**Background**
A toy brand sells indoor football sets through retail chains that reopen the price every season. It needs a remote control soccer robot: a kneeling toy footballer that drives over the floor and kicks a ball. Each robot comes with its ball. Handset, goals and charging lead already exist. We need 100,000 robots a year.

**Goals**
- Drive forwards and backwards and steer, at 0.25 m/s or more on a smooth floor.
- Kick a ball that rests against both knees at 1 m/s or more, and be ready again within 1.5 s.
- Head and torso turn at least 20° each way, and the arms swing at least 90° forward. All keep their pose in play.
- Play for half an hour on a 3.7 V lithium cell, and recharge within two hours.
- Obey the handset from every side, also from behind.

**Constraints**
- Packed with hanging arms: at most 150 mm wide, 110 mm deep and 180 mm high. Mass with ball: at most 300 g.
- The handset sends infrared at 38 kHz. The lead ends in a micro-USB B plug, 5 V, with a grip of up to 10.6 × 8.5 mm.
- The ball must not pass the 44.5 mm gauge of EN 71-1.
- The robot survives a 1 m drop on a hard floor, 30 N sideways at a knee, and wheels held still under power.
- EN 71-1 and EN IEC 62115 apply. The cell is reached only with a tool, and the fastener stays with its cover.
- Works cost of robot and ball: at most €9, without tooling.
- The maker is a toy moulder with a tool room, presses for all common thermoplastics, blow moulding, ultrasonic welding, painting, pad printing and hand assembly lines. It buys stampings, die castings, turned parts, springs, rubber, motors, cells and assembled boards.

---

**What the play asks**

The robot should weigh about 230 g without its ball, so a 1 m drop brings 0.23 × 9.81 × 1 = 2.3 J. Accelerating the robot at 1.5 m/s² takes 0.35 N. The ball at 1 m/s carries only 4.5 mJ, but it must get that within a few millimetres. The hard loads come from children, who push knees, hold wheels and twist heads.

**Decisions**

1. **A drive in each leg, the kicker in the hips.** Both drive motors could share a gearbox in the hips. The kicker's case is 19 mm wide, however, and the hip walls leave 35 mm. That leaves 8 mm on each side for a motor 15 mm thick. The legs are 28 mm wide and take the motors, so the hips stay free for the kicker.

2. **Two driven wheels and two knee rollers.** The wheels are 25 mm across and 61 mm apart. The rollers run 61 mm ahead of them, which keeps the body 96 mm deep. The wheels' difference in speed steers. The rollers have fixed axes, so they slide sideways in a turn; hard acetal lets them do so more easily than a tyre would.

3. **46 to 1 from a brushed size 130 motor.**
   - The stages are 32/10, 38/10 and 38/10, in module 0.5. 13,000 rpm / 46.2 gives 281 rpm, or 0.37 m/s without load.
   - Acceleration asks 0.35 N × 12.5 mm / 2 = 2.2 mNm a wheel. The motor gives 0.7 × 46.2 × 0.73 = 24 mNm.
   - The driver limits each motor to 0.5 A. A held wheel then sees 27 mNm, or 2.8 N at the last teeth. With a form factor of 0.3 that is 2.8 / (1.8 × 0.5 × 0.3) ≈ 10 MPa, a sixth of acetal's yield stress of about 60 MPa, so a steady hold needs no slip clutch.
   - The case is acetal too, and the 2 mm steel axle runs in it without bushes.

4. **A spring kicks, and a small motor cocks it.**
   - A crank that pushed the ball directly would move at 78 rpm × 12.1 mm radius, or 0.1 m/s. That is a tenth of the target.
   - The crank instead draws an acetal plunger back 20 mm and slips off its head. The spring falls from 2.25 to 1.05 N over the stroke. It has given 2.0 N × 8.3 mm = 17 mJ when the paddle meets a ball at the knees.
   - Cocking asks at most 1.8 N × 10.2 mm = 18 mNm of the crank, before friction. The N20 motor gives 21 mNm through 192 to 1.
   - The crank's arc holds the cocked spring without current, and the worm stage holds it halfway. A push switch reports the crank's home position.
   - A missed shot ends on a rubber block.

5. **Poses set by hand.** Motors at waist, neck and shoulders would add four gear trains and their drivers, which the €9 aim doesn't allow. A flanged stem squeezes a rubber ring from 1.5 to 1.2 mm at each of these joints, and smaller rings brake the elbows. An arm of about 12 g at 35 mm asks 4 mNm of its shoulder. The ring should give about 80 mNm, to be tested.

6. **Legs that lean on the hips.** Each leg hangs on two lugs at the hip screws, and its flat inner side lies on lands that reach 15 mm before and behind them. With 30 N outward at the knee, 47 mm ahead, the lugs carry 30 × (47 + 15) / 15 = 124 N, or 62 N each on average. That is about 9 MPa at the screw holes. Ribs back the wall behind the lugs.

7. **Two infrared eyes.** One receiver looks ahead through the dark visor. A player behind the robot would be hidden from it, so a second one looks up through a crown of grey polycarbonate that passes infrared.

8. **Cell in the back, board in front of it.** The 400 mAh pouch cell lies behind a screwed door. The screw's waist keeps it in the door. The niche over the door is meant for the largest charging plug.

9. **Leads through the joints.** Eight leads pass through the waist and six through the neck, in bores 10 mm wide that also pass their plugs. Loops in the chest take up the turns, and moulded stops end them.

10. **A ball 49 mm across.** It clears the gauge by 4.5 mm. Its 1 mm wall keeps it near 9 g.

**How the pieces are made**

- Body shells, joints and kicker shells: moulded ABS, with walls mostly 1.1 to 2 mm thick. The volume carries a tool for each.
- Gears, worm, wheels, rollers, plunger and drive cases: moulded acetal. Both legs use the same gears, and one compound gear serves twice in the kicker.
- Visor, eye mask, light pipes and crown: moulded polycarbonate.
- Tyres: moulded TPE, stretched over keys on the rim.
- Axles: cut from steel wire, knurled and nickel plated. The wheels press on.
- Kick spring: coiled spring steel. Bumper: die-cut NBR.
- Ball: two ABS halves, welded by ultrasound.
- Bought: motors and their capacitors, cell and its tape, speaker, switches, sockets, plugs, top receiver, pins, rubber rings and 2 mm tapping screws. Both boards come assembled.

**Assembly and service**

1. Press pinions and worm on their motors.
2. Load each drive case, close its lid and press on the wheel.
3. Close each leg round its drive and roller, then add the thigh cover.
4. Build the kicker from its lid upwards. The spring slides on the plunger's rod.
5. Lay legs and kicker in the back of the hips.
6. Screw the board into the torso's back, and lay this with its ringed waist stem in the hips.
7. Build head and arms, lay them in, and plug in all leads but the cell's.
8. Put on the chest and the front of the hips, and screw both from behind.
9. Fit the cell and its door, then test drive, kick, eyes, sound and charging.

The cell changes with one screw. Removing the chest and the front of the hips opens the board and the kicker.

**Check against the brief**

- Speed 0.25 m/s: to be tested. It is 0.37 m/s without load.
- Reversing and steering: to be tested. Each motor has its own bridge.
- Kick 1 m/s: to be tested. We expect 1.3 m/s.
- Next shot within 1.5 s: to be tested. One crank turn takes 0.8 s without load.
- Turns of 20°: met at the neck, with 30°. The waist turns 25°, but the arms must first swing 30° forward, or the hanging hands meet the thighs. Whether the brand accepts this is still to be asked.
- Arms 90° forward: met, 122°.
- Poses kept in play: to be tested.
- Half an hour at 3.7 V: to be tested, with no reserve. 0.4 Ah / 0.8 A in play is 0.5 h. A larger cell or a lower current must add some.
- Charging within two hours: to be tested. 0.4 Ah / 0.26 A is 1.5 h plus the tail of the charge.
- Handset from every side: to be tested.
- Packed size: met, 129 × 96 × 160 mm of 150 × 110 × 180 mm.
- Mass 300 g: met by estimate, 239 g.
- Charging plug: not shown yet. At the socket the niche is 8.6 mm high for a grip of 8.5 mm, and its corners are rounded. The tolerances must be added up, and the niche enlarged if they don't fit.
- Ball gauge: met, 49 mm against 44.5 mm.
- 1 m drop: to be tested on moulded samples.
- 30 N at a knee: to be tested. The leg's wall is estimated at 29 MPa.
- Held wheels: the teeth stand a steady hold by the sum above. The jolt of catching a spinning wheel is to be worked out; motor heat is to be tested.
- Cell access: met, by the door and its captive screw.
- EN 71-1 and EN IEC 62115 as a whole: to be tested.
- €9: not costed, which must be done before release. Hand-set poses, plain bearings, shared gears and brushed motors without encoders serve it.

One more risk stays open. The spring's stress reaches about 660 MPa when cocked, and its reserve against fatigue is estimated at only 1.2. A life test must confirm it, or the spring needs less load or room for thicker wire.

One trade-off remains. The high body would lift its knees at about 2.7 m/s², so the controller ramps at 1.5 m/s².

design.py (build123d, millimetres) builds the pieces and their assembly, and ends with product, the parts list, where each made piece names the folder of its shop programs. Its other words: bodies: what moves as one, the first standing still; joins: how the copies of a body hold; joints: a tree, each at 0 in the pose drawn; holds_by: the pair that keeps a setting, or hand, or load; flexible: thin and springy; stops: copies that meet at the end of a range; couples: gears, screws, belts and cables; followers: pushed along until they touch; rolls: how it runs on the floor; springs: their two ends; cables: drawn only; order: each copy with the way it comes from, and how far; show: about six seconds of the product at work; along: threaded on before the wire is fixed; beside: lies by the product; yearly: how many are made in a year; spec: the ratings, loads, sizes and flows of such a product; turn: leaves its place by turning; drives: what moves each axis; tools: tool points with their payload. Part 1 of 4:

FILE: design.py
"""Remote control soccer robot: a kneeling toy footballer with a drive in each leg and a sprung kicker between the knees."""

import math
from functools import cache
from itertools import combinations, pairwise, permutations

from build123d import *


# ---------------------------------------------------------------- mouldings and screws
WALL = 1.5
RIB = 1.1
DRAFT = 0.7  # degrees, on posts, ribs and pockets
LEAST_DRAFT = 0.55
LEAN = 1.2  # degrees, on the flanks of sculpted bodies
CONE = 1.5  # degrees, on round faces that stand square to a parting
SHUT_OFF = 4  # degrees, on windows in which the core shuts on the cavity
FILLET = 0.5  # inside corners
VESTIGE = 0.6  # room over a gate's scar
GATE_DIMPLE = (2.8, 0.95, 0.4)  # in the face of a gear or roller: off the axis, radius, depth
PLAY = 0.1
FAR = 60  # a length that passes through any shell
BOSS_R, WELL_R, HEAD_R = 2.2, 3.2, 2.2  # for 2 mm tapping screws
PILOT_R, CLEAR_R = 0.82, 1.15
PEG_R, PEG_L, SOCKET_R = 1, 2.5, 2  # moulded pegs that locate one shell on the other
PIN_R = 1  # ISO 2338 pins, 2 mm
BORE_R = 1.05  # running on a pin
SEAT_R = 1.02  # holding a pin
TIGHT_R = 0.96  # pressed on a knurled 2 mm axle
PINION_BORE_R, WORM_BORE_R = 0.975, 0.475  # pressed on the motors' knurled shafts of 2 and 1 mm; the knurls aren't drawn

# ---------------------------------------------------------------- outer bodies
# Upright bodies: height, half width, depth in front, depth behind, fullness in front and behind (2 is an ellipse). Backs
HEAD = ((101, 17.6, 18, 17.6, 2, 2), (104, 18, 19.5, 18, 2, 2), (106, 19, 22, 19.4, 2, 2), (110, 22.3, 26, 23, 2.1, 2.1), (114, 25, 28, 25.3, 2.2, 2.1),
        (119, 27, 29, 27, 2.2, 2.1), (127, 27.8, 29, 28, 2.2, 2.1), (136, 26.6, 27, 26.8, 2.2, 2.1), (144, 23.4, 23, 23.5, 2.2, 2.1),
        (149, 19.9, 19.3, 20, 2.2, 2.1), (153, 15.8, 15, 15.8, 2.1, 2.1), (156, 11.2, 10.5, 11.2, 2, 2), (158, 6, 5.6, 6, 2, 2), (158.6, 2, 2, 2, 2, 2))
BAND = ((134, 27.4, 28, 27.6, 2.2, 2.1), (139, 26, 26.1, 26.2, 2.2, 2.1), (144, 24.1, 23.5, 24.1, 2.2, 2.1), (149, 21.7, 20.2, 21, 2.3, 2.2), (153, 18.6, 16.4, 17.2, 2.4, 2.3),
        (156, 15, 12.5, 13.2, 2.4, 2.3), (158.3, 10, 7.8, 8.2, 2.3, 2.2), (159.4, 3.6, 2.6, 2.6, 2, 2))
TORSO = ((48, 26, 20.3, 20.3, 2, 2.6), (56, 28.2, 22.7, 22, 2, 3), (62, 30.3, 24, 23, 2.1, 3.4), (68, 32.4, 24.8, 23.4, 2.3, 3.4),
         (75, 33.8, 25, 23.5, 2.5, 3.4), (83, 33.4, 24.6, 23.4, 2.6, 3.4), (90, 31.4, 23.4, 22.8, 2.7, 3.2), (95, 29, 21.8, 21.6, 2.8, 3),
         (98.5, 26.6, 19.8, 19.8, 2.8, 2.8), (100.2, 23.6, 17, 17, 2.7, 2.7), (101, 14, 10, 10, 2.3, 2.3))
HIPS = ((12, 11, 5, 7, 4, 4), (12.4, 15.2, 10.5, 13, 5, 5), (14, 17.6, 15.2, 17.1, 5, 5), (17, 18.7, 19.7, 20.8, 5, 5), (21, 18.8, 23.2, 23.4, 5, 5),
        (26, 18.8, 25.6, 24.6, 5, 5), (32, 18.8, 26.5, 24.7, 5, 5), (41, 18.8, 25.4, 24.6, 5, 5), (45.5, 19.2, 24.2, 24.4, 4.2, 4.4),
        (49, 21, 23, 22.8, 3.3, 3.3), (51.2, 24.4, 22.3, 22.2, 2.6, 2.6), (52.4, 27.6, 22, 22, 2.2, 2.2), (54.5, 28.8, 21.8, 21.8, 2, 2),
        (57, 28.8, 21.6, 21.6, 2, 2), (58.7, 27.6, 20.4, 20.4, 2, 2), (59.3, 23, 16, 16, 2, 2))
# Shoulder pad, along its axis, with the same columns
PAD = ((-1, 11.5, 11.5, 13.5, 2, 2.4), (3, 13, 13, 15.2, 2, 2.4), (6.4, 13.4, 13.4, 15.6, 2, 2.4), (10, 12.9, 12.9, 15, 2, 2.4),
       (14, 11, 11, 13, 2, 2.3), (17, 8.1, 8.1, 9.8, 2, 2.2), (18.8, 4.6, 4.6, 5.8, 2, 2.1), (19.5, 1.5, 1.5, 2, 2, 2))
# Leg, front to back: y, width inside and outside of the seam, depth under and height over its widest line, height of that line
LEG = ((-56, 1.8, 2.3, 3, 3.4, 19), (-55.4, 3.6, 4.9, 6.2, 7.2, 19), (-54, 5.3, 7.6, 9, 11.4, 18.7), (-51.5, 7, 10, 10.8, 15.6, 18.1), (-48, 8.4, 12.1, 11.1, 20, 17.3),
       (-42, 10.6, 14.2, 10.4, 25.6, 16.2), (-33, 11.4, 15.8, 9.4, 31.5, 15), (-22, 11.45, 16.5, 8.7, 35.6, 14.2), (-10, 11.45, 16.7, 8.5, 37, 14),
       (3, 11.4, 16.6, 8.5, 35.7, 14), (15, 11.3, 16, 8.5, 31, 14), (26, 11, 14.2, 8.7, 22.8, 14.2), (34, 9.6, 11, 9.4, 14.3, 15),
       (38, 6.3, 6.9, 6.8, 8, 16), (39.5, 2.4, 2.6, 2.4, 3, 16.5))
LEG_FULLNESS = (1.9, 5, 3.2, 2.5)  # upper outside, upper inside, lower inside, lower outside
# Forearm, from the elbow: length, width inside and outside of the seam, depth under and over its axis, fullness
FOREARM = ((-5.6, 6.5, 7.2, 2.8, 2.8, 3), (-4, 7.3, 8, 5, 5, 3), (0, 8.1, 8.7, 7, 6.6, 3), (6, 9, 9.5, 8.6, 8.2, 2.7),
           (13, 9.5, 9.9, 9.5, 9.3, 2.4), (18, 9.4, 9.9, 9.4, 9.2, 2.3), (20.6, 8, 8.8, 8, 7.8, 2.2))

# ---------------------------------------------------------------- head
NECK_Z = 103.2  # the face that the head turns on
BAND_HALF = 17.5
VISOR = ((0, 141.9), (8, 141.2), (15, 139.3), (20.5, 136), (24, 131), (25, 124.5), (24.2, 118.3), (21.3, 113.5), (16, 111.6), (10, 112.6), (5, 113.9), (0, 114.3))
RIM_W, RIM_PROUD, RIM_LIP, RIM_FLANGE = 1.9, 0.6, 0.8, 1.2
VISOR_IN = (0.65, 2.7)  # depths under the helmet's face
MASK_IN, MASK_EDGE_Y = (2.8, 4), -9.5
DASH = (4.2, 2.1)
EYE_X, EYE_Z, DASH_STEP = 11, 124.6, (2.7, 3.2)
DASHES = [(s * EYE_X + k * DASH_STEP[0], EYE_Z + (k == 0) * DASH_STEP[1]) for s in (-1, 1) for k in (-1, 0, 1)]
EAR_X, EAR_Z, EAR_R, EAR_TILT, EAR_STEM_R = 28.2, 125, 12, 3, 2
CROWN_HALF, CROWN_FRONT, CROWN_BACK, CROWN_PROUD = 10.6, 18.8, 14, 0.55
CROWN_LEDGE, CROWN_LEDGE_Z = 2.2, 151.6  # in the helmet, under the crown's skirt
RECEIVER, RECEIVER_Z, RECEIVER_LEGS = (6.95, 5, 2.8, 2), 153.1, (-6.2, 2.54, 2)  # TSOP38238: length, width, thickness, lens; its legs' x, pitch and drop
MASK_ARM, RIB_FILLET = 2.5, 0.4  # half width at the lug; at the roots of the ribs under the mask and in the legs
MASK_LEG, MASK_RIBS_Z = (19.4, 117.5, 132.5, 1), (119, 131)  # x, foot, top, y of its end; the ribs that it stands on
BROW_Z, CHIN_Z, MASK_LUG_Y, LUG_T = 146, 108.8, -13.5, 1.3
JAW_SCREW = (12.6, 107.7)
EYE_BOARD_Y, EYE_BOARD_T, EYE_SCREWS_Z = -14.2, 1, (119.5, 133.5)
EYE_BOARD = ((0, -7.9), (12, -7.9), (17, -4), (17, 5.5), (10, 12.5), (0, 12.5))  # about the eyes' height
LENS_Y = (-18, -16.8)
SPEAKER_Y, SPEAKER_Z, GRILLE_R, GRILLE_SLOT, GRILLE_PITCH = 20.5, 126, 11.6, 1.8, 3.2
EYE_WIRES = [(2.2 * k - 3.3, 2.2) for k in range(4)]  # holes in the eye board
RECEIVER_WIRES = [(2.2 * k - 2.2, 4.6) for k in range(3)]

# ---------------------------------------------------------------- loudspeaker 28 x 5
SPEAKER_D = 28  # outside diameter
SPEAKER_H = 5  # depth over all
SPEAKER_RIM = 2  # width of the gasket on the rim
SPEAKER_RIM_H = 0.6  # gasket thickness
SPEAKER_TRAY = 2.6  # basket depth, rim to floor
SPEAKER_FLOOR = 22  # diameter of the basket's floor
SPEAKER_CUP = 13.5  # magnet cup diameter
SPEAKER_VENT = 2.2  # vents in the floor
SPEAKER_R = SPEAKER_D / 2
SPEAKER_PADS = (SPEAKER_CUP * 0.1, -(SPEAKER_FLOOR + SPEAKER_CUP) / 4, SPEAKER_TRAY + 1.3)  # to each side, off the middle, behind the rim

# ---------------------------------------------------------------- joints that are posed by hand: a flanged stem and a squeezed rubber ring
BIG_STEM_R, ARM_STEM_R, STEM_WALL = 7, 4.5, 2
CORD, SQUEEZED, RING_LEAD, FLANGE_W, FLANGE_T = 1.5, 1.2, 0.5, 2.2, 1.2
TRUNNION_R, TRUNNION_L, ELBOW_CORD, ELBOW_SQUEEZED = 2, 1.9, 1, 0.8
NECK_TURN, WAIST_TURN, ELBOW_FLEX = 30, 25, 10
ARM_SWING = (-152, 122)  # back until the elbow meets the ear, and forward until the hand meets the visor
WAIST_LUG = (12, 14.5, 1.8)  # from and to radius, half thickness

# ---------------------------------------------------------------- torso and arms
TORSO_WALL = 1.8
WAIST_Z = 50.6
BELLY = ((18.8, 49), (23.6, 54.7), (25.6, 59.7), (29.4, 61.3), (36, 66))  # radius, height
NECK_R, NECK_FOOT_R, NECK_FOOT_Z, NECK_CREASE_Z = 17.6, 19.2, 94.2, 99.2
NECKLINE = ((0, 96.4), (11, 96.4), (14.5, 97.4), (18.2, 101.2), (18.2, 104), (0, 104))
COLLAR_LINE = ((0, 90), (10, 90.4), (17, 92), (21.5, 95), (23.2, 98))
FLANK_LINE = ((30.5, 88), (28.6, 79), (26, 72.4), (19.5, 66.6), (16.8, 62), (15.2, 55), (14.8, 47))
BUCKLE = (5.7, 7.6, 58, 51)  # half widths at top and foot, and their heights
GROOVE_W, GROOVE_DEPTH, FLANK_DEPTH, FLANK_BEVEL = 1.1, 0.7, 0.8, 2.8
FLANK_RIBS = ((62.5, 65.5), (71.5, 77))  # across the back's sunk flanks: foot, top
SHOULDER_X, SHOULDER_Z, SHOULDER_TILT = 29.3, 87.5, 20
DISC_R, PAD_FROM = 11.8, 2.1
LINK_MID, LINK_W, LINK_T, LINK_L = 10.5, 9.4, 7, 24  # its middle along the shoulder's axis; width, thickness, length to the elbow
ELBOW_BEND = 45
WRIST, HAND_AT = 19.9, 28.6
HAND_R, HAND_BORE_R, HAND_L, HAND_GAP, HAND_GAP_TURN = 8.6, 5.9, 15, 3.8, 40
GUARD, GUARD_PROUD, GUARD_FROM = ((0, 3.5), (16, 5.5), (24.5, 3.8)), 0.5, 6.8  # the plate on the forearm that reaches over the wrist: length, half width
HAND_PEG = (2.6, 2.05, 4.6, 1.4)  # half width, half thickness, half width and length of its head
PAD_SCREW, FOREARM_SCREW = (-4, 11), 10.6
TORSO_SCREWS = [(side * x, z) for x, z in ((19, 87.8), (25, 69)) for side in (1, -1)]
DECK_R, DECK_T = 16.5, 1.1  # under the neck
BAY, DOOR_LEDGE = (20, 61.4, 83.3, 10.5), 0.7  # cell bay at its door: half width, foot, top, floor
NICHE = (11.5, 84.5, 93.1, 13.6)  # for the switch and the largest micro-USB B plug, 10.6 x 8.5, likewise
DOOR_T, DOOR_LIP, DOOR_SCREW, DOOR_TAB = 1.5, 0.95, (15.9, 17.3, 78.5), (75, 4, 1.3)  # tab: height, half length, reach
CELL = (32, 8, 20)  # pouch cell 802030
CELL_X, CELL_TAPE = -2.9, 0.4  # it can swell by a tenth before it meets the door
DOOR_SCREW_L, DOOR_WAIST = 8, (0.7, 2.5)  # the door's captive screw, and the radius and length of its waist
BOARD_Y, BOARD_Z, BOARD_T, BOARD_SCREW = 8.6, 76, 1.2, (24, 1)
BOARD = ((0, -19), (19, -19), (20.5, -15), (20.5, -2.8), (27.3, -2.8), (27.3, 4.6), (20.5, 4.6), (20.5, 8), (12, 8), (12, 17.4), (0, 17.4))
SWITCH_AT, LAMP_AT, USB_AT, CELL_SOCKET_AT = (-6.7, 12.8), (-0.7, 12.8), (5.9, 12.8), (16.4, -8.2)  # on the board's rear
DRIVE_SOCKETS_AT, KICK_SOCKET_AT, HEAD_SOCKET_AT = ((8.2, -14.4), (-14.6, -14.4)), (-3.2, -14.4), (0, 5.6)  # on its front
SWITCH_TRAVEL, SWITCH_PITCH = 2, 2.5
# Sockets: poles, pitch, length, width, height
DRIVE_SOCKET, CELL_SOCKET = (2, 2, 7.9, 5, 6.6), (3, 2, 7.9, 4.5, 6)  # JST PH
KICK_SOCKET, HEAD_SOCKET = (4, 1.25, 6.75, 3.7, 4.7), (6, 1.25, 9.25, 3.7, 4.7)  # Molex PicoBlade
PLUG_GRIP, WIRE, WIRE_BEND, CELL_WIRE = 1.4, 0.8, 2.7, 1.1  # 28 AWG; the cell's leads are 24 AWG
LOOP_Y = -12  # the leads lie in loops in the chest, which take up the turns of waist and neck

# ---------------------------------------------------------------- hips and legs
HIPS_FLOOR, HIPS_LIP = 12.1, 56.8
BELT_LAND = ((14.6, 54), (17.7, 54.1), (21, 56.7), (22.5, 58.4))  # x and z of the line that blunts the waistband's rear edge
SEAM_X = 30.5  # of each leg; wheel and roller run in this plane
THIGH_LINE = ((-60, 36.7), (-48, 36.6), (-41, 35.6), (-33, 31.5), (-27, 25.5), (-22, 18.4), (-15, 14.3), (0, 15), (20, 18.5), (44, 25.5))
THIGH_SEAM = (0.6, 0.3, -49, 38)  # the line that carries the leg's seam over the cover: width, depth, from and to y
THIGH_TEETH, LEG_PEGS = ((-15, 14.3), (4, 15.6), (20, 18.5)), ((-36, 10.3), (31, 10.2))
ROLLER_Y, ROLLER_R, ROLLER_W, ROLLER_PIN_L = -47, 7.5, 3, 10
TYRE_W = 4
WHEEL_Y, WHEEL_R = 14, 12.5
BALL_R, BALL_AT, BALL_RING = 24.5, (88, -55), 16  # a ring line lies so many degrees round the middle of each hexagon
BALL_WALL = 1
PADDLE = (8.7, 31.3, 3.3, -14.3)  # half width, top, corner radius, y of its toe
PADDLE_SILL = (10, 4)  # the stretch of the paddle's window that lies in the hips' floor: length, height
PADDLE_ARC = ((-6.5, 32), 19.85, 1.8)  # centre, radius, thickness
HIP_SCREW_X, HIP_SCREWS_Z, HIP_LUG, SPIGOT_Z, SPIGOT_R = 13.2, (21, 31), (1, 3), 40, 2.8  # lug: half thickness, half height
SPIGOT_FROM, HIP_PEG = 16.8, (15.7, 46)
HIP_PANEL = ((-19, 12), (-14, 44), (6, 44), (22.5, 35), (25, 12))  # of the inner leg half, against the hips
HIP_SEAT, HIP_LAND = (18.9, 15, 16.5, 35), 2  # the flat on that panel: x, half length, foot, top; half height of the hips' lands under it
PANEL_RIB, PANEL_RIB_GAP, PANEL_RIB_FOOT = 1.3, 0.5, 5  # the grid behind that panel: thickness, room to the drive case, z of its end in the sole
SHIN_RIB_END, SHIN_RIB_CREST = (-31, 9.3), 27  # y and z of its front end; x of its crest
SOLE_SCREW, HEEL_SCREW, KNEE_SCREW, COVER_LUG_T = (-4, 11.8), (31, 17), (-43.6, 27), 1.8

# ---------------------------------------------------------------- gears, module 0.5
MODULE, PRESSURE_ANGLE, SHIFT, BACKLASH, FACE = 0.5, 20, 0.3, 0.07, 1.8
PINION_TEETH, CROWN_TEETH, MIDDLE_TEETH, WHEEL_TEETH = 10, 32, 38, 38
KICK_TEETH, CAM_TEETH = 20, 48
WORM_R, WORM_L = 2.2, 7
DRIVE_RATIO = CROWN_TEETH * MIDDLE_TEETH * WHEEL_TEETH / PINION_TEETH**3  # 46 to 1
KICK_RATIO = KICK_TEETH**2 * CAM_TEETH / PINION_TEETH**2  # 192 to 1

# ---------------------------------------------------------------- leg drive
TRAIN_ANGLE, MOTOR_ANGLE = 120, 198  # from +Y toward +Z
MOTOR_X, MOTOR_FROM = 30.1, 13  # its axis; its face from the crown gear's pin
MOTOR_R, MOTOR_FLAT, MOTOR_L, MOTOR_SHAFT_L, MOTOR_TAB = 10.05, 7.55, 25, 9, 6.6  # size 130
CASE_BACK, CASE_SPLIT, LID_FLANGE, LID_ROOM, LID_BACK, CASE_R = 33, 34.6, 35.8, 38.8, 39.8, 11.1
CUP_FLOOR, CUP_R, CROWN_DISC_R, CROWN_HUB = 26.5, 9.3, 8.85, 5.5
GUARD_FILLET = 0.4  # inside the lid, round the gears
DRIVE_EARS, DRIVE_LID_SCREW = ((-14, 13.8), (18.6, 32)), (-27, 38)
AXLE_FROM, AXLE_L, AXLE_LEAD, RIM_R, TYRE_KEYS = 27, 14, 0.25, 10.5, 6
AXLE_KNURLS = ((0.5, 5), (8.2, 11.4))  # under the wheel and under the wheel gear

# ---------------------------------------------------------------- kicker
CAM_AT, KICK_STROKE, KICK_SPARE = (-9.7, 30.7), 20, 0.5  # the paddle meets a ball that lies against both knees after 8.3 of its stroke
CRANK_R, CRANK_W, CRANK_DWELL, CRANK_LEAD = 12.1, 3, 50, 20  # the tooth that draws the plunger in; at rest it has CRANK_LEAD degrees left to hold it
HOME_CAM = (2.1, 3.6, 45, 60, 210)  # low and high radius, where its cliff stands, dwell, rise
SECOND_ANGLE, FIRST_ANGLE = -43, 18  # from gear to gear
KICK_HALF, KICK_ROOM, KICK_SPLIT, CAM_GEAR_X, CAM_HUB_X = 9.6, 8.4, 3.1, -2, 7.2
TRACK_X, SHANK_X, KICK_FLOOR = -8.5, -6, (-3.4, -2.15)  # the cover's inner face; the shank's; the case's floor between track and gears
KICK_FRONT_R = 17.5  # about the centre of the paddle's arc
KICK_CASE = ((-3, 14.1, 10), (9, 14.1, 3), (19.2, 17.8, 3), (22.4, 26, 3), (22.4, 44.7, 1.8), (-22.3, 44.7, 2.4))  # y, z, radius of the corner
KICK_SCREWS, LID_PEG, COVER_PEG = ((4.8, 42), (-19.7, 42.1), (-5.2, 16.1)), (12.7, 17.2), (15, 42)
SHANK_Z, HEAD_L, PRONG_H, PRONG_ENDS = (18.4, 28.2), 1.6, (1.3, 3.3), (17, 20.8)  # the plunger: its shank, the head on which crank and spring bear, the prongs under and over the spring
HOOK_TOP, HOOK_FILLET = 39.4, 4  # the hook that meets the bumper
GUIDE_Z = 26.5  # from where the case guides the shank's side; under it the plunger's head overruns while the bumper gives
BUMPER, BUMPER_CORNER, BUMPER_AT = (9, 6.5, 2.5), 0.5, (-7.9, 36.15)  # it stands out of its pocket, and stops the hook short of the cam pin's boss
SPRING_WIRE, SPRING_D, SPRING_COILS, SPRING_FREE, SPRING_COCKED = 0.35, 4.8, 29, 52.5, 14.9  # 0.06 N/mm: 2.25 N cocked, 1.05 N at the bumper
SPRING_ROD = (1.8, 14, 1.5)  # on the plunger's head, inside the spring: radius, length, lead-in
SPRING_BED = (2.35, 0.8, 0.2, 2.5)  # the troughs in case and cover that keep it straight: half width, height, play, lead-in
SMALL_MOTOR = (6, 5, 15, 9, 28.4)  # size N20: radius, flat, length, shaft, height of its face
CRADLE_T = 1  # the wall between that motor and the gears
SMALL_TAB = (4, 2.3)  # its terminals: off the axis, length
HOME_CATCH = (2.6, 1.05, 0.35)  # the two arms that snap over the home switch: width, thickness, barb
HOME_SWITCH = (5.8, 7, 10, 2.8, 2)  # push switch 5.8: width, body's height, stem's top, stem's width, travel
HOME_PINS = (2, 4.5, 3.5)  # pitch, between the rows, length


# ================================================================ helpers
def tan(degrees):
    return math.tan(math.radians(degrees))


def polar(radius, degrees, about=(0, 0)):
    return (about[0] + radius * math.cos(math.radians(degrees)), about[1] + radius * math.sin(math.radians(degrees)))


def rearward(x, y, z):
    """A frame that looks to the robot's back."""
    return Plane((x, y, z), x_dir=(1, 0, 0), z_dir=(0, 1, 0))


def sideways(x, y, z, turn=0):
    """A frame that looks along +X, turned about that way."""
    return Plane((x, y, z), x_dir=(0, *polar(1, turn)), z_dir=(1, 0, 0))


def flipped(at):
    return Plane(at.origin, x_dir=at.x_dir, z_dir=-at.z_dir)


def moved(at, x, y, z=0):
    return Plane(at.from_local_coords((x, y, z)), x_dir=at.x_dir, z_dir=at.z_dir)


def sided(at, side):
    """The frame as it lies on the robot's left (1) or right (-1)."""
    origin, x_dir, z_dir = (Vector(side * v.X, v.Y, v.Z) for v in (at.origin, at.x_dir, at.z_dir))
    return Plane(origin, x_dir=x_dir, z_dir=z_dir)


def both_sides(half):
    """A whole line from its right half, which starts on the middle."""
    return [(-x, z) for x, z in half[::-1] if x] + list(half)


def turned(profile, at=Plane.XY):
    """A body of revolution from (radius, height) corners."""
    with BuildPart() as body:
        with BuildSketch(Plane.XZ):
            with BuildLine():
                Polyline(*profile, close=True)
            make_face()
        revolve(axis=Axis.Z)
    return at * body.part.solid()


def post(at, radius, start, end, draft=DRAFT):
    """A round post or hole that has its radius at start and widens toward end."""
    return turned([(0, start), (radius, start), (radius + abs(end - start) * tan(draft), end), (0, end)], at)


def slab(at, outline, start, end, draft=DRAFT):
    """An outline, drawn at start, that narrows toward end."""
    face = outline if outline.normal_at().Z > 0 else -outline
    way = (0, 0, abs(end - start))
    body = Solid.extrude_taper(face, way, draft) if draft else Solid.extrude(face, way)
    return at.offset(start) * (body if end > start else body.mirror(Plane.XY))


def tub(at, outline, start, end, radius=FILLET, draft=DRAFT):
    """A slab whose edges are rounded at its end: a room with filleted corners, or the wall round it."""
    body = slab(at, outline, start, end, draft)
    return body.fillet(radius, body.faces().sort_by(Axis(at.origin, at.z_dir * (end - start)))[-1].edges())


def rounded(outline, radius):
    """The outline with its square corners rounded."""
    wire = outline.outer_wire()
    corners = [a @ 1 for a, b in pairwise([*wire.order_edges(), wire.order_edges()[0]]) if (a % 1).get_angle(b % 0) > 45]
    return outline.fillet_2d(radius, [outline.vertices().sort_by_distance(corner)[0] for corner in corners])


def polygon(corners, radius=0):
    with BuildSketch() as outline:
        with BuildLine():
            Polyline(*corners, close=True)
        make_face()
        if radius:
            fillet(outline.vertices(), radius)
    return outline.sketch.face()


def box(x0, x1, y0, y1, radius=0):
    return polygon([(x0, y0), (x1, y0), (x1, y1), (x0, y1)], radius)


def bar(a, b, radius):
    """A round-ended bar from a to b."""
    a, b = Vector(a), Vector(b)
    with BuildSketch() as outline:
        with Locations((a + b) / 2):
            SlotCenterToCenter((b - a).length, 2 * radius, math.degrees(math.atan2(b.Y - a.Y, b.X - a.X)))
    return outline.sketch.face()


def curved(line, corners=()):
    """An outline of one smooth line, closed through corners."""
    with BuildSketch() as outline:
        with BuildLine():
            Spline(*line)
            Polyline(line[-1], *corners, line[0])
        make_face()
    return outline.sketch.face()


def beside(points, by, closed=False):
    """The points, moved to the left of their line."""
    count, out = len(points), []
    for k, point in enumerate(points):
        before, after = (points[k - 1], points[(k + 1) % count]) if closed else (points[max(k - 1, 0)], points[min(k + 1, count - 1)])
        way = (Vector(after) - Vector(before)).normalized()
        out.append((point[0] - by * way.Y, point[1] + by * way.X))
    return out


def beyond(at):
    """All that lies on the side to which the frame looks."""
    return slab(at, box(-250, 250, -250, 250), 0, 250, 0)


def clipped(features, body):
    """Ribs and bosses, ended inside a wall."""
    return [solid for feature in features for solid in (feature & body).solids()]


def even(rows, count):
    """Rows at even steps, on curves that pass through the given ones and never overshoot them."""
    steps = [math.hypot(b[0] - a[0], max(abs(v - u) for u, v in zip(a[1:5], b[1:5]))) for a, b in zip(rows, rows[1:])]
    rates = [[(v - u) / h for u, v in zip(a, b)] for a, b, h in zip(rows, rows[1:], steps)]
    slopes = [rates[0], *([2 * p * q / (p + q) if p * q > 0 else 0 for p, q in zip(a, b)] for a, b in zip(rates, rates[1:])), rates[-1]]
    out = []
    for i in range(count):
        s, k = i * sum(steps) / (count - 1), 0
        while k < len(steps) - 1 and s > steps[k]:
            s, k = s - steps[k], k + 1
        t, h = s / steps[k], steps[k]
        out.append([(1 + 2 * t) * (1 - t) ** 2 * a + t * (1 - t) ** 2 * h * p + t * t * (3 - 2 * t) * b + t * t * (t - 1) * h * q
                    for a, b, p, q in zip(rows[k], rows[k + 1], slopes[k], slopes[k + 1])])
    return out


def closed_curve(points):
    return Wire([Edge.make_spline(points, periodic=True, parameters=list(range(len(points) + 1)))])


def ring(z, left, right, front, back, middle, *fullness, count=36):
    """Points round one section: four quarters of superellipses, each with its draft."""
    points = []
    for k in range(count):
        c, s = polar(1, 360 * ((k + 0.5) / count + 1 / 6))
        n = fullness[(0 if c > 0 else 1) if s > 0 else (3 if c > 0 else 2)]
        r = (abs(c) ** n + abs(s) ** n) ** (-1 / n)
        a, b = right if c > 0 else left, back if s > 0 else front
        points.append(Vector(c * r * (a - tan(LEAN) * abs(s * r) * b), middle + s * r * (b - tan(LEAN) * abs(c * r) * a), z))
    return points


@cache
def sculpted(rows, inset, count=24):
    """A smooth body along Z through rows (z, left, right, front, back, middle, four fullnesses), or the one that lies inset under its face."""
    rings, wires = [ring(*row) for row in even(rows, count)], []
    for i, points in enumerate(rings):
        below, above, sunk = rings[max(i - 1, 0)], rings[min(i + 1, count - 1)], []
        for k, point in enumerate(points):
            out = (points[(k + 1) % len(points)] - points[k - 1]).cross(above[k] - below[k]).normalized()
            sunk.append(point - out * inset)
        if i in (0, count - 1):
            height = sum(p.Z for p in sunk) / len(sunk)
            sunk = [Vector(p.X, p.Y, height) for p in sunk]
        wires.append(closed_curve(sunk))
    return Solid.make_loft(wires)


def upright(rows, inset=0, count=24):
    return sculpted(tuple((z, half, half, front, back, 0, m, m, n, n) for z, half, front, back, n, m in rows), inset, count)


def under(at, start=0, slope=DRAFT):
    """All that lies under a very flat pyramid, which has the frame's height at the radius start: a face with draft to both halves of a mould."""
    reach = 150
    base = Pos(0, 0, -reach * tan(slope)) * polygon([polar(reach, 90 * k) for k in range(4)])
    with BuildPart() as body:
        add(Solid.make_loft([base.wire(), Vertex(0, 0, 0)], ruled=True))
        extrude(base, reach, dir=(0, 0, -1))
    return at.offset(start * tan(slope)) * body.part.solid()


def level(z, way=1):
    """A level frame that looks up or down."""
    return Plane((0, 0, z), x_dir=(1, 0, 0), z_dir=(0, 0, way))


# ================================================================ outer bodies
NECK = Plane.XY.offset(NECK_Z)
WAIST = flipped(Plane.XY.offset(WAIST_Z))
EAR = Plane((EAR_X, 0, EAR_Z), x_dir=(0, 1, 0), z_dir=(1, 0, -tan(EAR_TILT)))
SHOULDER = Plane((SHOULDER_X, 0, SHOULDER_Z), x_dir=(tan(SHOULDER_TILT), 0, -1), z_dir=(1, 0, tan(SHOULDER_TILT)))  # x down the arm, y back, z outward
ELBOW = Plane(SHOULDER.from_local_coords((LINK_L, 0, LINK_MID)), x_dir=SHOULDER.z_dir, z_dir=SHOULDER.x_dir - SHOULDER.y_dir * tan(ELBOW_BEND))  # z to the hand
LEG_FRAME = Plane((SEAM_X, 0, 0), x_dir=(-1, 0, 0), z_dir=(0, 1, 0))
SIDES = (1, -1)


@cache
def helmet_body(inset=0):
    with BuildPart() as body:
        add(upright(HEAD, inset))
        if not inset:  # the raised band over the top
            band = polygon([(BAND_HALF, 0), (BAND_HALF - 0.6, 30), (0.6 - BAND_HALF, 30), (-BAND_HALF, 0), (0.6 - BAND_HALF, -30), (BAND_HALF - 0.6, -30)])
            add(upright(BAND, 0, 14) & slab(Plane.XY, band, VISOR[3][1] + 1, BAND[-1][0] + 1, 0))
        seat_r = EAR_R - 1.4 - inset
        add([turned([(0, -inset), (seat_r, -inset - seat_r * tan(CONE)), (seat_r + 2.8, -7), (0, -7)], sided(EAR, side)) for side in SIDES])
        add(under(level(NECK_Z + 0.03 + inset, -1), BIG_STEM_R), mode=Mode.INTERSECT)
    return body.part


def belly(inset):
    """The round underside of the torso, which lets it turn in the hips."""
    line = beside(BELLY, inset)
    return turned([(0, line[0][1]), *line, (line[-1][0], 110), (0, 110)]) & under(WAIST.offset(-inset), BIG_STEM_R, LEAN)


@cache
def torso_body(inset=0):
    with BuildPart() as body:
        add(upright(TORSO, inset))
        add(belly(inset), mode=Mode.INTERSECT)
        for side in SIDES:
            add(under(sided(SHOULDER.offset(-inset), side), ARM_STEM_R), mode=Mode.INTERSECT)
    return body.part


@cache
def pad_body(inset=0):
    with BuildPart() as body:
        add(Plane.XY.offset(PAD_FROM) * upright(PAD, inset, 16))
        add(under(level(PAD_FROM + inset, -1), ARM_STEM_R), mode=Mode.INTERSECT)
    return body.part


@cache
def forearm_body(inset=0):
    rows = tuple((*row[:5], 0, *[row[5]] * 4) for row in (FOREARM[2:] if inset else FOREARM))
    with BuildPart() as body:
        add(sculpted(rows, inset, 14))
        add(under(level(WRIST - inset), HAND_PEG[0]), mode=Mode.INTERSECT)
    return body.part


@cache
def hips_body(inset=0):
    return upright(HIPS, inset, 44) & under(level(HIPS_FLOOR + inset, -1))


def hips_dish():
    """The room in which the belly turns."""
    line = beside(BELLY[:3], -0.5)
    return turned([(0, line[0][1]), *line, (line[-1][0], 110), (0, 110)]) & under(WAIST.offset(0.03), BIG_STEM_R)


def leg_body(inset=0):
    a, b, c, d = LEG_FULLNESS
    return LEG_FRAME * sculpted(tuple((y, outside, inside, under, over, middle, b, a, d, c) for y, inside, outside, under, over, middle in LEG), inset, 44)


def over_thigh_line(lift=0):
    return slab(Plane.YZ, curved([(y, z + lift) for y, z in THIGH_LINE], [(THIGH_LINE[-1][0], 90), (THIGH_LINE[0][0], 90)]), -FAR, 2 * FAR, 0)


@cache
def visor_prism(grow):
    """The visor's outline, grown, drawn through the helmet's front with draft."""
    line = both_sides(VISOR[:-1]) + [VISOR[-1]]
    ends = [(y, beside(line, grow + (y + 16) * tan(1), closed=True)) for y in (-40, 2)]
    return Solid.make_loft([closed_curve([(x, y, z) for x, z in points]) for y, points in ends], ruled=True)


def layer(rows, outer, inner, count=24):
    """What lies between two depths under the face of an upright body."""
    return upright(rows, outer, count) - upright(rows, inner, count)


# ================================================================ features that many pieces share
BEHIND, IN_FRONT = beyond(rearward(0, 0, 0)), beyond(Plane.XZ)


def boss(at, length=30):
    """A screw's frame stands on its boss and looks to its head."""
    return post(at, BOSS_R, 0, -length)


def pilot(at, depth):
    return turned([(0, 0), (PILOT_R + 0.3, 0), (PILOT_R, -0.4), (PILOT_R - depth * tan(LEAST_DRAFT), -depth), (0, -depth)], at)


def well(at, nest=0.8, length=40):
    """The tube in which a screw's head is sunk; its end nests over the boss and locates the two halves."""
    return post(at, WELL_R, -nest, length)


def well_hole(at, nest=0.8, length=40, clear=CLEAR_R):
    mouth = [(0, -nest), (BOSS_R + 2 * PLAY, -nest), (BOSS_R + PLAY, 0)] if nest else [(0, 0)]
    return turned([*mouth, (clear, 0), (clear, WALL), (HEAD_R, WALL), (HEAD_R + length * tan(DRAFT), length), (0, length)], at)


def bore(at, radius, start, end, draft=0):
    """A hole that has its radius at end and a lead-in at start."""
    step, mouth = math.copysign(0.25, end - start), radius + abs(end - start) * tan(draft)
    return turned([(0, start), (mouth + 0.2, start), (mouth, start + step), (radius, end), (0, end)], at)


def peg(at, length=30):
    """It stands behind the frame, and reaches through it into a socket."""
    return turned([(0, PEG_L), (PEG_R - 0.35, PEG_L), (PEG_R - 0.02, PEG_L - 0.45), (PEG_R + length * tan(LEAST_DRAFT), -length), (0, -length)], at)


def peg_socket(at, length=30):
    return post(at, SOCKET_R, 0, length, LEAST_DRAFT)


def peg_hole(at, depth):
    return bore(at, PEG_R + 0.07 - depth * tan(LEAST_DRAFT), 0, depth, LEAST_DRAFT)


def stem(at, radius, wall):
    """A hollow stem that passes a wall, with the flange that squeezes a rubber ring against it."""
    under, inner = wall + SQUEEZED + 0.03, radius - STEM_WALL
    return turned([(inner, -1), (radius, -1), (radius, under), (radius + FLANGE_W, under + 0.06), (radius + FLANGE_W, under + FLANGE_T), (inner, under + FLANGE_T + 0.12)], at)


def stem_hole(at, radius, wall):
    """In a wall whose halves close sideways under a friction ring: bore and seam are bevelled deeper than the ring is squeezed, and wedge it in."""
    bore_r, reach, ramp = radius + PLAY, radius + CORD + 0.5, 3 * RING_LEAD
    hole = turned([(0, -FAR), (bore_r, -FAR), (bore_r, wall - RING_LEAD), (bore_r + 2 * RING_LEAD, wall + RING_LEAD), (0, wall + RING_LEAD)], at)
    wedge = polygon([(0, wall - RING_LEAD + PLAY), (2 * ramp, wall + RING_LEAD - PLAY), (-2 * ramp, wall + RING_LEAD - PLAY)])
    return hole + slab(Plane(at.origin, x_dir=at.y_dir, z_dir=at.x_dir), wedge, -reach, reach, 0)


def v_line(body, at, line, width, depth):
    """A V-shaped groove along a line that is drawn in the frame; it leans toward the frame's normal, along which the mould opens."""
    hits = [body.find_intersection_points(Axis(at.from_local_coords((*point, 2 * FAR)), -at.z_dir))[0] for point in line]
    sections = []
    for k, (point, normal) in enumerate(hits):
        along = hits[min(k + 1, len(hits) - 1)][0] - hits[max(k - 1, 0)][0]
        across = along.cross(normal + at.z_dir).normalized()
        out = across.cross(along).normalized() * depth
        sections.append(Wire.make_polygon([point - out, *(point + out * 2 + across * (1.5 * way * width) for way in SIDES)]))
    return Solid.make_loft(sections)


def ring_place(at, wall):
    return at.offset(wall + SQUEEZED / 2 + 0.04)


def tooth_half_angle(teeth, shift, radius):
    pitch, slant = MODULE * teeth / 2, math.radians(PRESSURE_ANGLE)
    rolled = math.acos(min(pitch * math.cos(slant) / radius, 1))
    thick = MODULE * (math.pi / 2 + 2 * shift * math.tan(slant)) - BACKLASH
    return math.degrees(thick / (2 * pitch) + math.tan(slant) - slant - math.tan(rolled) + rolled)


@cache
def teeth_outline(teeth):
    """Involute teeth, one of them on +X. Pinions are shifted out, and wheels in."""
    shift = SHIFT if teeth == PINION_TEETH else -SHIFT
    root, tip = MODULE * (teeth / 2 + shift - 1.25), MODULE * (teeth / 2 + shift + 1)
    flank = [(r, tooth_half_angle(teeth, shift, r)) for r in (root, (root + tip) / 2, tip)]
    with BuildSketch() as outline:
        with BuildLine():
            for k in range(teeth):
                rising, falling = ([polar(r, 360 * k / teeth + way * half) for r, half in flank] for way in (-1, 1))
                ThreePointArc(*rising)
                Line(rising[-1], falling[-1])
                ThreePointArc(*falling)
                Line(falling[0], polar(root, 360 * (k + 1) / teeth - flank[0][1]))
        make_face()
    return outline.sketch.face()


def apart(teeth):
    """From a wheel's axis to its pinion's."""
    return MODULE * (teeth + PINION_TEETH) / 2


def meshed(turn, teeth, way, other):
    """How a gear of other teeth stands that lies at the angle way from one that stands at turn."""
    return way + 180 + 180 / other - (turn - way) * teeth / other


def mirrored(part, about):
    with BuildPart() as other:
        add(part.mirror(about))
    return other.part


# ================================================================ head
BROW_SCREW = rearward(0, MASK_LUG_Y + 2 * LUG_T, BROW_Z)  # clamps the lugs of mask and crown too
CHIN_SCREW = rearward(0, MASK_LUG_Y, CHIN_Z)
JAW_SCREWS = [rearward(side * JAW_SCREW[0], 0, JAW_SCREW[1]) for side in SIDES]
EYE_BOARD_FRAME = flipped(rearward(0, EYE_BOARD_Y, EYE_Z))
EYE_SCREWS = [rearward(0, EYE_BOARD_Y - EYE_BOARD_T, z) for z in EYE_SCREWS_Z]
SPEAKER = rearward(0, SPEAKER_Y, SPEAKER_Z)


def crown_outline(grow):
    half, front, back = CROWN_HALF + grow, CROWN_FRONT + grow, CROWN_BACK + grow
    with BuildSketch() as outline:
        with BuildLine():
            for way, length in ((1, back), (-1, front)):
                corner = (half - 0.2, way * (length - half + 0.8))
                Line((half, 0), corner)
                ThreePointArc(corner, (0, way * length), (-corner[0], corner[1]))
                Line((-corner[0], corner[1]), (-half, 0))
        make_face()
    return outline.sketch.face()


def crown_prism(grow, foot):
    return slab(Plane.XY, crown_outline(grow), foot, foot + FAR, 0)


def above_ledge():
    return under(level(CROWN_LEDGE_Z, -1), CROWN_HALF)


def crown_ledge():
    return post(Plane.XY, 30, CROWN_LEDGE_Z - 2, CROWN_LEDGE_Z + 0.8, 0) - above_ledge() - under(level(CROWN_LEDGE_Z - RIB), CROWN_HALF)


def helmet_seam_holes(way):
    """In the front (-1) or the back (1). The crown's ledge is open to the front, where the crown dips under its height."""
    half = CROWN_HALF - CROWN_LEDGE
    window = crown_prism(-CROWN_LEDGE, CROWN_LEDGE_Z - 1.6) if way > 0 else crown_prism(0, BROW_Z) & slab(Plane.XZ, box(-half, half, BROW_Z + 2.8, BROW_Z + FAR), 0, 30)
    ears = [post(sided(EAR, side), EAR_STEM_R + PLAY, -3, FAR, 0) for side in SIDES]
    return [crown_prism(0, BROW_Z) & above_ledge(), window, stem_hole(NECK, BIG_STEM_R, WALL), *ears]


def visor_opening(grow, depth):
    """Straight up to a depth under the helmet's face, and square to that face from there, so that no feather edge is left."""
    line = both_sides(VISOR[:-1]) + [VISOR[-1]]
    middle = upright(HEAD, depth)
    hits = [middle.find_intersection_points(Axis((x, -FAR, z), (0, 1, 0)))[0] for x, z in beside(line, grow, closed=True)]
    flared = [point + normal * 1.6 for point, normal in hits]
    rings = [[(x, -4, z) for x, z in beside(line, grow + 0.25, closed=True)], [point for point, _ in hits], flared, [(point.X, -40, point.Z) for point in flared]]
    return Solid.make_loft([closed_curve(points) for points in rings], ruled=True)


def jaw_webs():
    return [slab(at, box(-0.9, 0.9, 0, 5), -30, -1) for at in JAW_SCREWS]


@cache
def helmet_shell():
    with BuildPart() as shell:
        add(helmet_body())
        add(helmet_body(WALL), mode=Mode.SUBTRACT)
        add(clipped([crown_ledge()], helmet_body(WALL / 2)))
    return shell.part


def make_helmet_front():
    brow = BROW_SCREW.offset(-2 * LUG_T)
    with BuildPart() as shell:
        add(helmet_shell())
        add(BEHIND, mode=Mode.SUBTRACT)
        add(visor_opening(0.05, WALL / 2), mode=Mode.SUBTRACT)
        add(helmet_seam_holes(-1), mode=Mode.SUBTRACT)
        add([post(at, WELL_R + PLAY, -0.9, 0, 0) for at in JAW_SCREWS], mode=Mode.SUBTRACT)
        add(clipped([boss(at) for at in (brow, CHIN_SCREW, *JAW_SCREWS)] + jaw_webs(), helmet_body(WALL / 2)))
        add([pilot(brow, 6.5), pilot(CHIN_SCREW, 7.4), *(pilot(at, 9) for at in JAW_SCREWS)], mode=Mode.SUBTRACT)
    return shell.part


def grille():
    heights = [GRILLE_PITCH * k for k in range(-3, 4)]
    ends = [math.sqrt(GRILLE_R**2 - z * z) - GRILLE_SLOT / 2 for z in heights]
    return [slab(SPEAKER, bar((-x, z), (x, z), GRILLE_SLOT / 2), 10, 0) for x, z in zip(ends, heights)]


def mask_ribs():
    """On the left side; the mask's leg stands in their notches."""
    x, _, _, end = MASK_LEG
    return [slab(Plane.XZ, box(x - 2.4, FAR, z - 0.8, z + 0.8), -25, 0, LEAST_DRAFT) - slab(Plane.XZ, box(x - 0.8, x + 0.8, z - 1, z + 1), 0, -end, 0) for z in MASK_RIBS_Z]


def make_helmet_back():
    seat = turned([(SPEAKER_R + 1.2, -2), (SPEAKER_R + 1.4, 8), (SPEAKER_R - 1.1, 8), (SPEAKER_R - 1.3, 0), (SPEAKER_R + PLAY, 0), (SPEAKER_R + 0.3, -2)], SPEAKER)
    with BuildPart() as shell:
        add(helmet_shell())
        add(IN_FRONT, mode=Mode.SUBTRACT)
        add(helmet_seam_holes(1), mode=Mode.SUBTRACT)
        rooted = [(feature, FILLET) for feature in (seat, well(BROW_SCREW, 0), well(JAW_SCREWS[0]))] + [(rib, RIB_FILLET) for rib in mask_ribs()]
        for feature, radius in rooted:
            add(clipped([feature], helmet_body(WALL / 2)))
            fillet(shell.edges(Select.NEW), radius)
        split(bisect_by=Plane.YZ)
        mirror(about=Plane.YZ)
        add([well_hole(BROW_SCREW, 0), *(well_hole(at) for at in JAW_SCREWS), *grille()], mode=Mode.SUBTRACT)
    return shell.part


def make_visor_rim():
    with BuildPart() as rim:
        add(upright(HEAD, -RIM_PROUD) & visor_prism(-PLAY))
        add(upright(HEAD, WALL + PLAY) & visor_prism(RIM_FLANGE))  # the flange behind the helmet's wall
        add(beyond(Plane.XZ.offset(8)), mode=Mode.INTERSECT)
        add(upright(HEAD, VISOR_IN[1]), mode=Mode.SUBTRACT)
        add(upright(HEAD, VISOR_IN[0] - 0.05) & visor_prism(RIM_LIP - RIM_W), mode=Mode.SUBTRACT)  # rebate for the visor
        add(visor_opening(-RIM_W - 0.1, 0.25), mode=Mode.SUBTRACT)
    return rim.part


def make_visor():
    with BuildPart() as visor:
        add(upright(HEAD, VISOR_IN[0]) & visor_prism(RIM_LIP - RIM_W - PLAY))
        add(upright(HEAD, VISOR_IN[1]), mode=Mode.SUBTRACT)
        add(beyond(Plane.XZ.offset(11.5)), mode=Mode.INTERSECT)
    return visor.part


def dash(x, z, grow):
    half = (DASH[0] - DASH[1]) / 2
    return slab(Plane.XZ, bar((x - half, z), (x + half, z), DASH[1] / 2 + grow), -LENS_Y[0], 30)


MASK_LUGS = ((VISOR[0][1] - 0.35, BROW_Z, 1), (VISOR[-1][1] + 0.15, CHIN_Z, -1))  # the mask's edge, the screw's height, the way to it


def mask_taper(edge, z, way):
    """The flanks of one of the mask's arms, and of the room in front of its lug."""
    back = MASK_LUG_Y + LUG_T
    lean = (30 + back) * tan(SHUT_OFF)
    return slab(Plane.XZ, box(-MASK_ARM - lean, MASK_ARM + lean, *sorted((edge - way * 5, z + way * (4 + lean)))), 30, -back, SHUT_OFF)


def mask_brackets():
    """Arms and lugs by which the mask is screwed to the brow and the chin."""
    out, back = [], MASK_LUG_Y + LUG_T
    for edge, z, way in MASK_LUGS:
        arm = polygon([(-30, edge - way * 0.1), (back, edge + way * 0.25), (back, edge - way * 0.9), (-30, edge - way * 1.4)])
        out.append(slab(Plane.YZ, arm, -5, 5, 0) & mask_taper(edge, z, way))
        out.append(slab(Plane.XZ, box(-2.3, 2.3, *sorted((edge - way * 0.3, z + way * 2.4))), -back, -MASK_LUG_Y, 0))
    return out


def mask_legs():
    """They carry a push on the face into the helmet's back."""
    x, foot, top, end = MASK_LEG
    return [slab(Plane.XZ, box(side * x - 0.9, side * x + 0.9, foot, top), 25, -end, LEAST_DRAFT) for side in SIDES]


def make_eye_mask():
    """Black to the eye and clear to infrared: the receiver looks through it."""
    with BuildPart() as mask:
        add(upright(HEAD, MASK_IN[0]) & visor_prism(-0.3))
        add(upright(HEAD, MASK_IN[1]), mode=Mode.SUBTRACT)
        add(beyond(Plane.XZ.offset(-MASK_EDGE_Y)), mode=Mode.INTERSECT)
        add(clipped([*mask_brackets(), *mask_legs(), *(boss(at) for at in EYE_SCREWS)], upright(HEAD, sum(MASK_IN) / 2)))
        add([dash(x, z, 0.2) for x, z in DASHES], mode=Mode.SUBTRACT)
        add([pilot(at, 7.6) for at in EYE_SCREWS], mode=Mode.SUBTRACT)
        add([post(rearward(0, MASK_LUG_Y, z), CLEAR_R, 0, LUG_T, 0) for z in (BROW_Z, CHIN_Z)], mode=Mode.SUBTRACT)
    return mask.part


def make_eye_lens():
    """Six light pipes on one bar, which stands on the eye board over its LEDs."""
    half, foot, top = EYE_X + DASH_STEP[0] + DASH[0] / 2 + 0.6, EYE_Z - 1.8, EYE_Z + DASH_STEP[1] + 1.8
    with BuildPart() as lens:
        add(slab(Plane.XZ, box(-half, half, foot, top, 1.5), -LENS_Y[1], -LENS_Y[0]))
        add(clipped([dash(x, z, 0.08) for x, z in DASHES], upright(HEAD, VISOR_IN[1] + 0.05)))
        add([slab(Plane.XZ, box(x - 0.6, x + 0.6, foot + 1, top - 1), -LENS_Y[1], EYE_BOARD_T - EYE_BOARD_Y) for x in (-5.4, 5.4)])
    return lens.part


def make_eye_board():
    with BuildPart() as board:
        extrude(polygon(both_sides(EYE_BOARD[:-1])), EYE_BOARD_T, dir=(0, 0, 1))
        with Locations(*[(0, z - EYE_Z) for z in EYE_SCREWS_Z]):
            Hole(1.1)
    return board.part


def crown_lug():
    return slab(Plane.XY, box(-2.9, 2.9, MASK_LUG_Y + LUG_T - 0.08, MASK_LUG_Y + 2 * LUG_T + 0.08), BROW_Z + 10, BROW_Z - 2.6, 0.5)


def crown_skirt():
    """It stands on the helmet's ledge, at both sides and round the rear."""
    foot, top = CROWN_LEDGE_Z - 1, BAND[-1][0] + 1
    rooms = [slab(Plane.XY, outline, foot, top) for outline in (crown_outline(-1.5), box(-20, 20, -30, -8.5))]
    return (slab(Plane.XY, crown_outline(-0.25), top, foot) & above_ledge()) - rooms


def receiver_seat():
    """Two cheeks, and the rib against which the top receiver is glued."""
    (_, width, thick, lens), top = RECEIVER, BAND[-1][0]
    cheeks = [slab(Plane.XY, box(-lens - 2.2, lens, *sorted((way * width / 2, way * (width / 2 + 1.3)))), top, RECEIVER_Z + 1.5) for way in SIDES]
    return [*cheeks, slab(Plane.XY, box(-lens - 1.9, -lens - 0.6, -width / 2 - 0.5, width / 2 + 0.5), top, RECEIVER_Z + thick)]

def make_crown():
    """Grey to the eye and clear to infrared: the top receiver looks through it, to all sides."""
    with BuildPart() as crown:
        add(upright(BAND, -CROWN_PROUD, 14) & crown_prism(-PLAY, BROW_Z))
        add(upright(BAND, 1.2, 14), mode=Mode.SUBTRACT)
        add(clipped([crown_lug(), crown_skirt(), *receiver_seat()], upright(BAND, 0.4, 14)))
        add(post(BROW_SCREW, CLEAR_R, -3, 1, 0), mode=Mode.SUBTRACT)
    return crown.part


def make_ear():
    inside = -WALL - 0.08
    with BuildPart() as ear:
        with BuildSketch(Plane.XZ):
            with BuildLine():
                Polyline((EAR_R - 2.2, 1.6), (EAR_R - 0.4, 1.5), (EAR_R, 1.1), (EAR_R, 0.3), (EAR_STEM_R, 0.02), (EAR_STEM_R, inside), (4.5, inside - 0.1), (4.5, inside - 1.2), (0, inside - 1.35), (0, 3.7), (1.3, 3.6), (1.5, 3.1))
                ThreePointArc((1.5, 3.1), (6, 2.6), (EAR_R - 2.2, 1.6))
            make_face()
        revolve(axis=Axis.Z)
    return ear.part


def neck_room():
    foot = NECK_FOOT_Z
    return [(NECK_FOOT_R - WALL, foot), (NECK_FOOT_R - WALL - 0.05, foot + 1.2), (NECK_R - WALL - 0.2, NECK_CREASE_Z - 0.6), (NECK_R - WALL - 0.3, NECK_Z - 1.8), (BIG_STEM_R - STEM_WALL, NECK_Z - WALL)]


def neck_keys(grow):
    return [slab(Plane.XY, box(*sorted((side * (NECK_FOOT_R - WALL - 20 * grow), side * (NECK_FOOT_R - 0.2 + 3 * grow))), -1.5 - grow, 1.5 + grow), NECK_FOOT_Z + 0.5, NECK_FOOT_Z - 1.4 - 6 * grow, 0) for side in SIDES]


def make_neck():
    flange_z = NECK_Z + WALL + SQUEEZED + 0.1
    reach = 13  # of the lobe that stops on the helmet's screw wells
    half = (JAW_SCREW[0] - WELL_R - 0.05 - reach * math.sin(math.radians(NECK_TURN))) / math.cos(math.radians(NECK_TURN))
    with BuildPart() as neck:
        with BuildSketch(Plane.XZ) as section:
            with BuildLine():
                Polyline(*neck_room(), (BIG_STEM_R - STEM_WALL, NECK_Z + 1), (NECK_R, NECK_Z + 1), (NECK_R, NECK_CREASE_Z + 0.5),
                         (NECK_R - 0.45, NECK_CREASE_Z), (NECK_R, NECK_CREASE_Z - 0.4), (NECK_FOOT_R, NECK_FOOT_Z + 1.6), (NECK_FOOT_R, NECK_FOOT_Z), close=True)
            make_face()
            fillet(section.vertices().sort_by_distance((*neck_room()[3], 0))[0], WALL / 2)
        revolve(axis=Axis.Z)
        add(under(NECK, BIG_STEM_R), mode=Mode.INTERSECT)
        add(stem(NECK, BIG_STEM_R, WALL))
        add(slab(rearward(0, 0, flange_z), box(-half, half, -FLANGE_T + 0.15, -0.02), BIG_STEM_R, reach))
        add(neck_keys(0))
    return neck.part


# ================================================================ torso
TORSO_MID = 1.2  # a depth inside the wall everywhere
TORSO_SCREW_FRAMES = [rearward(x, 0, z) for x, z in TORSO_SCREWS]
BOARD_FRAME = flipped(rearward(0, BOARD_Y, BOARD_Z))
BOARD_SCREWS = [moved(BOARD_FRAME, side * BOARD_SCREW[0], BOARD_SCREW[1]) for side in SIDES]
DOOR_SCREW_FRAME = rearward(*DOOR_SCREW)
ARM_STEM = flipped(Plane.XY)  # in the shoulder's frame


def scoop(grow):
    """The neckline in the chest."""
    line = beside(both_sides(NECKLINE[1:-1]), -grow)
    return slab(Plane.XZ, polygon([(x, z - 0.25) for x, z in line]), 40, 5 - grow)


def neck_seat():
    foot, r = NECK_FOOT_Z - 1, NECK_FOOT_R + PLAY
    return turned([(0, foot), (r, foot), (r, NECK_FOOT_Z + 1.65), (NECK_R + PLAY, NECK_CREASE_Z - 0.35), (NECK_R + PLAY, 150), (0, 150)]) & above_deck()


def above_deck():
    return under(level(NECK_FOOT_Z - 0.1, -1), NECK_FOOT_R)


def deck_hole():
    return post(Plane.XY, DECK_R, NECK_FOOT_Z - 3, NECK_FOOT_Z + 1, 0)


def waist_keys(grow):
    """In the seam of the torso's floor; they keep the waist's stem from turning."""
    return [slab(sided(WAIST, side), box(BIG_STEM_R - 1, BIG_STEM_R + FLANGE_W - 0.3 + grow, -1.5 - grow, 1.5 + grow), 10 * grow - 0.2, -TORSO_WALL - 0.5, 0) for side in SIDES]


def make_waist_stem():
    """One piece, so that it takes its ring, and the leads are threaded through it, before it is laid in the shells."""
    head, inner, end = -TORSO_WALL - 0.07, BIG_STEM_R - STEM_WALL, WALL + SQUEEZED + FLANGE_T + 0.15
    with BuildPart() as tube:
        add(stem(WAIST, BIG_STEM_R, WALL))
        add(turned([(inner, 0), (BIG_STEM_R, 0), (BIG_STEM_R, head), (BIG_STEM_R + FLANGE_W, head - 0.06), (BIG_STEM_R + FLANGE_W, head - FLANGE_T), (inner, head - FLANGE_T - 0.12)], WAIST))
        add(waist_keys(0))
        add(bore(WAIST, inner + 0.02, end, head - FLANGE_T - 0.12, LEAST_DRAFT), mode=Mode.SUBTRACT)
    return tube.part


def torso_seam_holes():
    shoulders = [stem_hole(flipped(sided(SHOULDER, side)), ARM_STEM_R, TORSO_WALL) for side in SIDES]
    return [neck_seat(), *shoulders, post(WAIST, BIG_STEM_R + 0.05, -TORSO_WALL - 1, FAR, 0), *waist_keys(PLAY)]


@cache
def torso_shell():
    """Both halves in one: the sunk flanks with the ribs that cross them on the back, and the deck under the neck."""
    flanks = [slab(Plane.XZ, curved([(side * x, z) for x, z in FLANK_LINE], [(side * 45, FLANK_LINE[-1][1]), (side * 45, FLANK_LINE[0][1])]), -40, 40, 0) for side in SIDES]
    ribs = [slab(Plane.XZ, box(-FAR, FAR, foot, top), 0, -30, LEAN) for foot, top in FLANK_RIBS]
    deck = post(Plane.XY, 40, NECK_FOOT_Z - 2.5, NECK_FOOT_Z + 0.8, 0) - above_deck() - under(level(NECK_FOOT_Z - 0.1 - DECK_T), NECK_FOOT_R) - deck_hole()
    with BuildPart() as shell:
        add(upright(TORSO))
        add([flank - ribs - upright(TORSO, FLANK_DEPTH) for flank in flanks], mode=Mode.SUBTRACT)
        add(belly(0), mode=Mode.INTERSECT)
        for side in SIDES:
            add(under(sided(SHOULDER, side), ARM_STEM_R), mode=Mode.INTERSECT)
        add(torso_body(TORSO_WALL), mode=Mode.SUBTRACT)
        add(clipped([deck], torso_body(TORSO_MID)))
        for side in SIDES:  # lugs that end the waist's turn
            add(slab(sided(WAIST, side), box(WAIST_LUG[0], WAIST_LUG[1], -WAIST_LUG[2], WAIST_LUG[2]), -1, WALL, 0))
    return shell.part


def chest_grooves():
    """The lines of collar and buckle, and the bevels down to the flanks."""
    top_half, foot_half, top, foot = BUCKLE
    collar = Edge.make_spline([Vector(point) for point in both_sides(COLLAR_LINE)])
    buckle = Wire.make_polygon([(-foot_half, foot), (-top_half, top), (top_half, top), (foot_half, foot)], close=False)
    buckle = buckle.fillet_2d(1.6, buckle.vertices().group_by(Axis.Y)[-1])
    flanks = [Edge.make_spline([Vector(side * (x + 0.15), z) for x, z in FLANK_LINE]).trim(0, 0.88) for side in SIDES]
    lines = ((collar, GROOVE_W), (buckle, GROOVE_W), *((flank, FLANK_BEVEL) for flank in flanks))
    return [v_line(upright(TORSO), Plane.XZ, [tuple(line @ (k / 32))[:2] for k in range(33)], width, GROOVE_DEPTH) for line, width in lines]


def make_chest():
    with BuildPart() as shell:
        add(torso_shell())
        add(BEHIND, mode=Mode.SUBTRACT)
        add(clipped([scoop(2.6) - deck_hole(), *(boss(at) for at in TORSO_SCREW_FRAMES)], torso_body(TORSO_MID)))
        add(scoop(0), mode=Mode.SUBTRACT)
        add(torso_seam_holes() + neck_keys(PLAY), mode=Mode.SUBTRACT)
        add(chest_grooves(), mode=Mode.SUBTRACT)
        add([pilot(at, 9) for at in TORSO_SCREW_FRAMES], mode=Mode.SUBTRACT)
    return shell.part


def pocket(sizes, grow=0, floor=0):
    """The cell bay or the niche, grown to the sides and under its floor."""
    half, foot, top, y = sizes
    grow += 0.15
    return slab(Plane.XZ, box(-half - grow, half + grow, foot - grow, top + grow, 1.5 + grow), -27, floor - y)


def door_tab_window():
    """The core's blade forms the lip over the door's tab; it leans on the three sides on which it meets the cavity in the bay."""
    z, half, reach = DOOR_TAB
    lean = 13 * tan(SHUT_OFF)
    blade = slab(Plane.XZ, box(-FAR, DOOR_LEDGE - BAY[0] + 0.15 + lean, z - half - 0.25 - lean, z + half + 0.25 + lean), -8, -24, SHUT_OFF)
    return blade & slab(Plane.XZ, box(-BAY[0] - reach - 0.8, 0, z - FAR, z + FAR), -8, -24) & torso_body(DOOR_LIP)
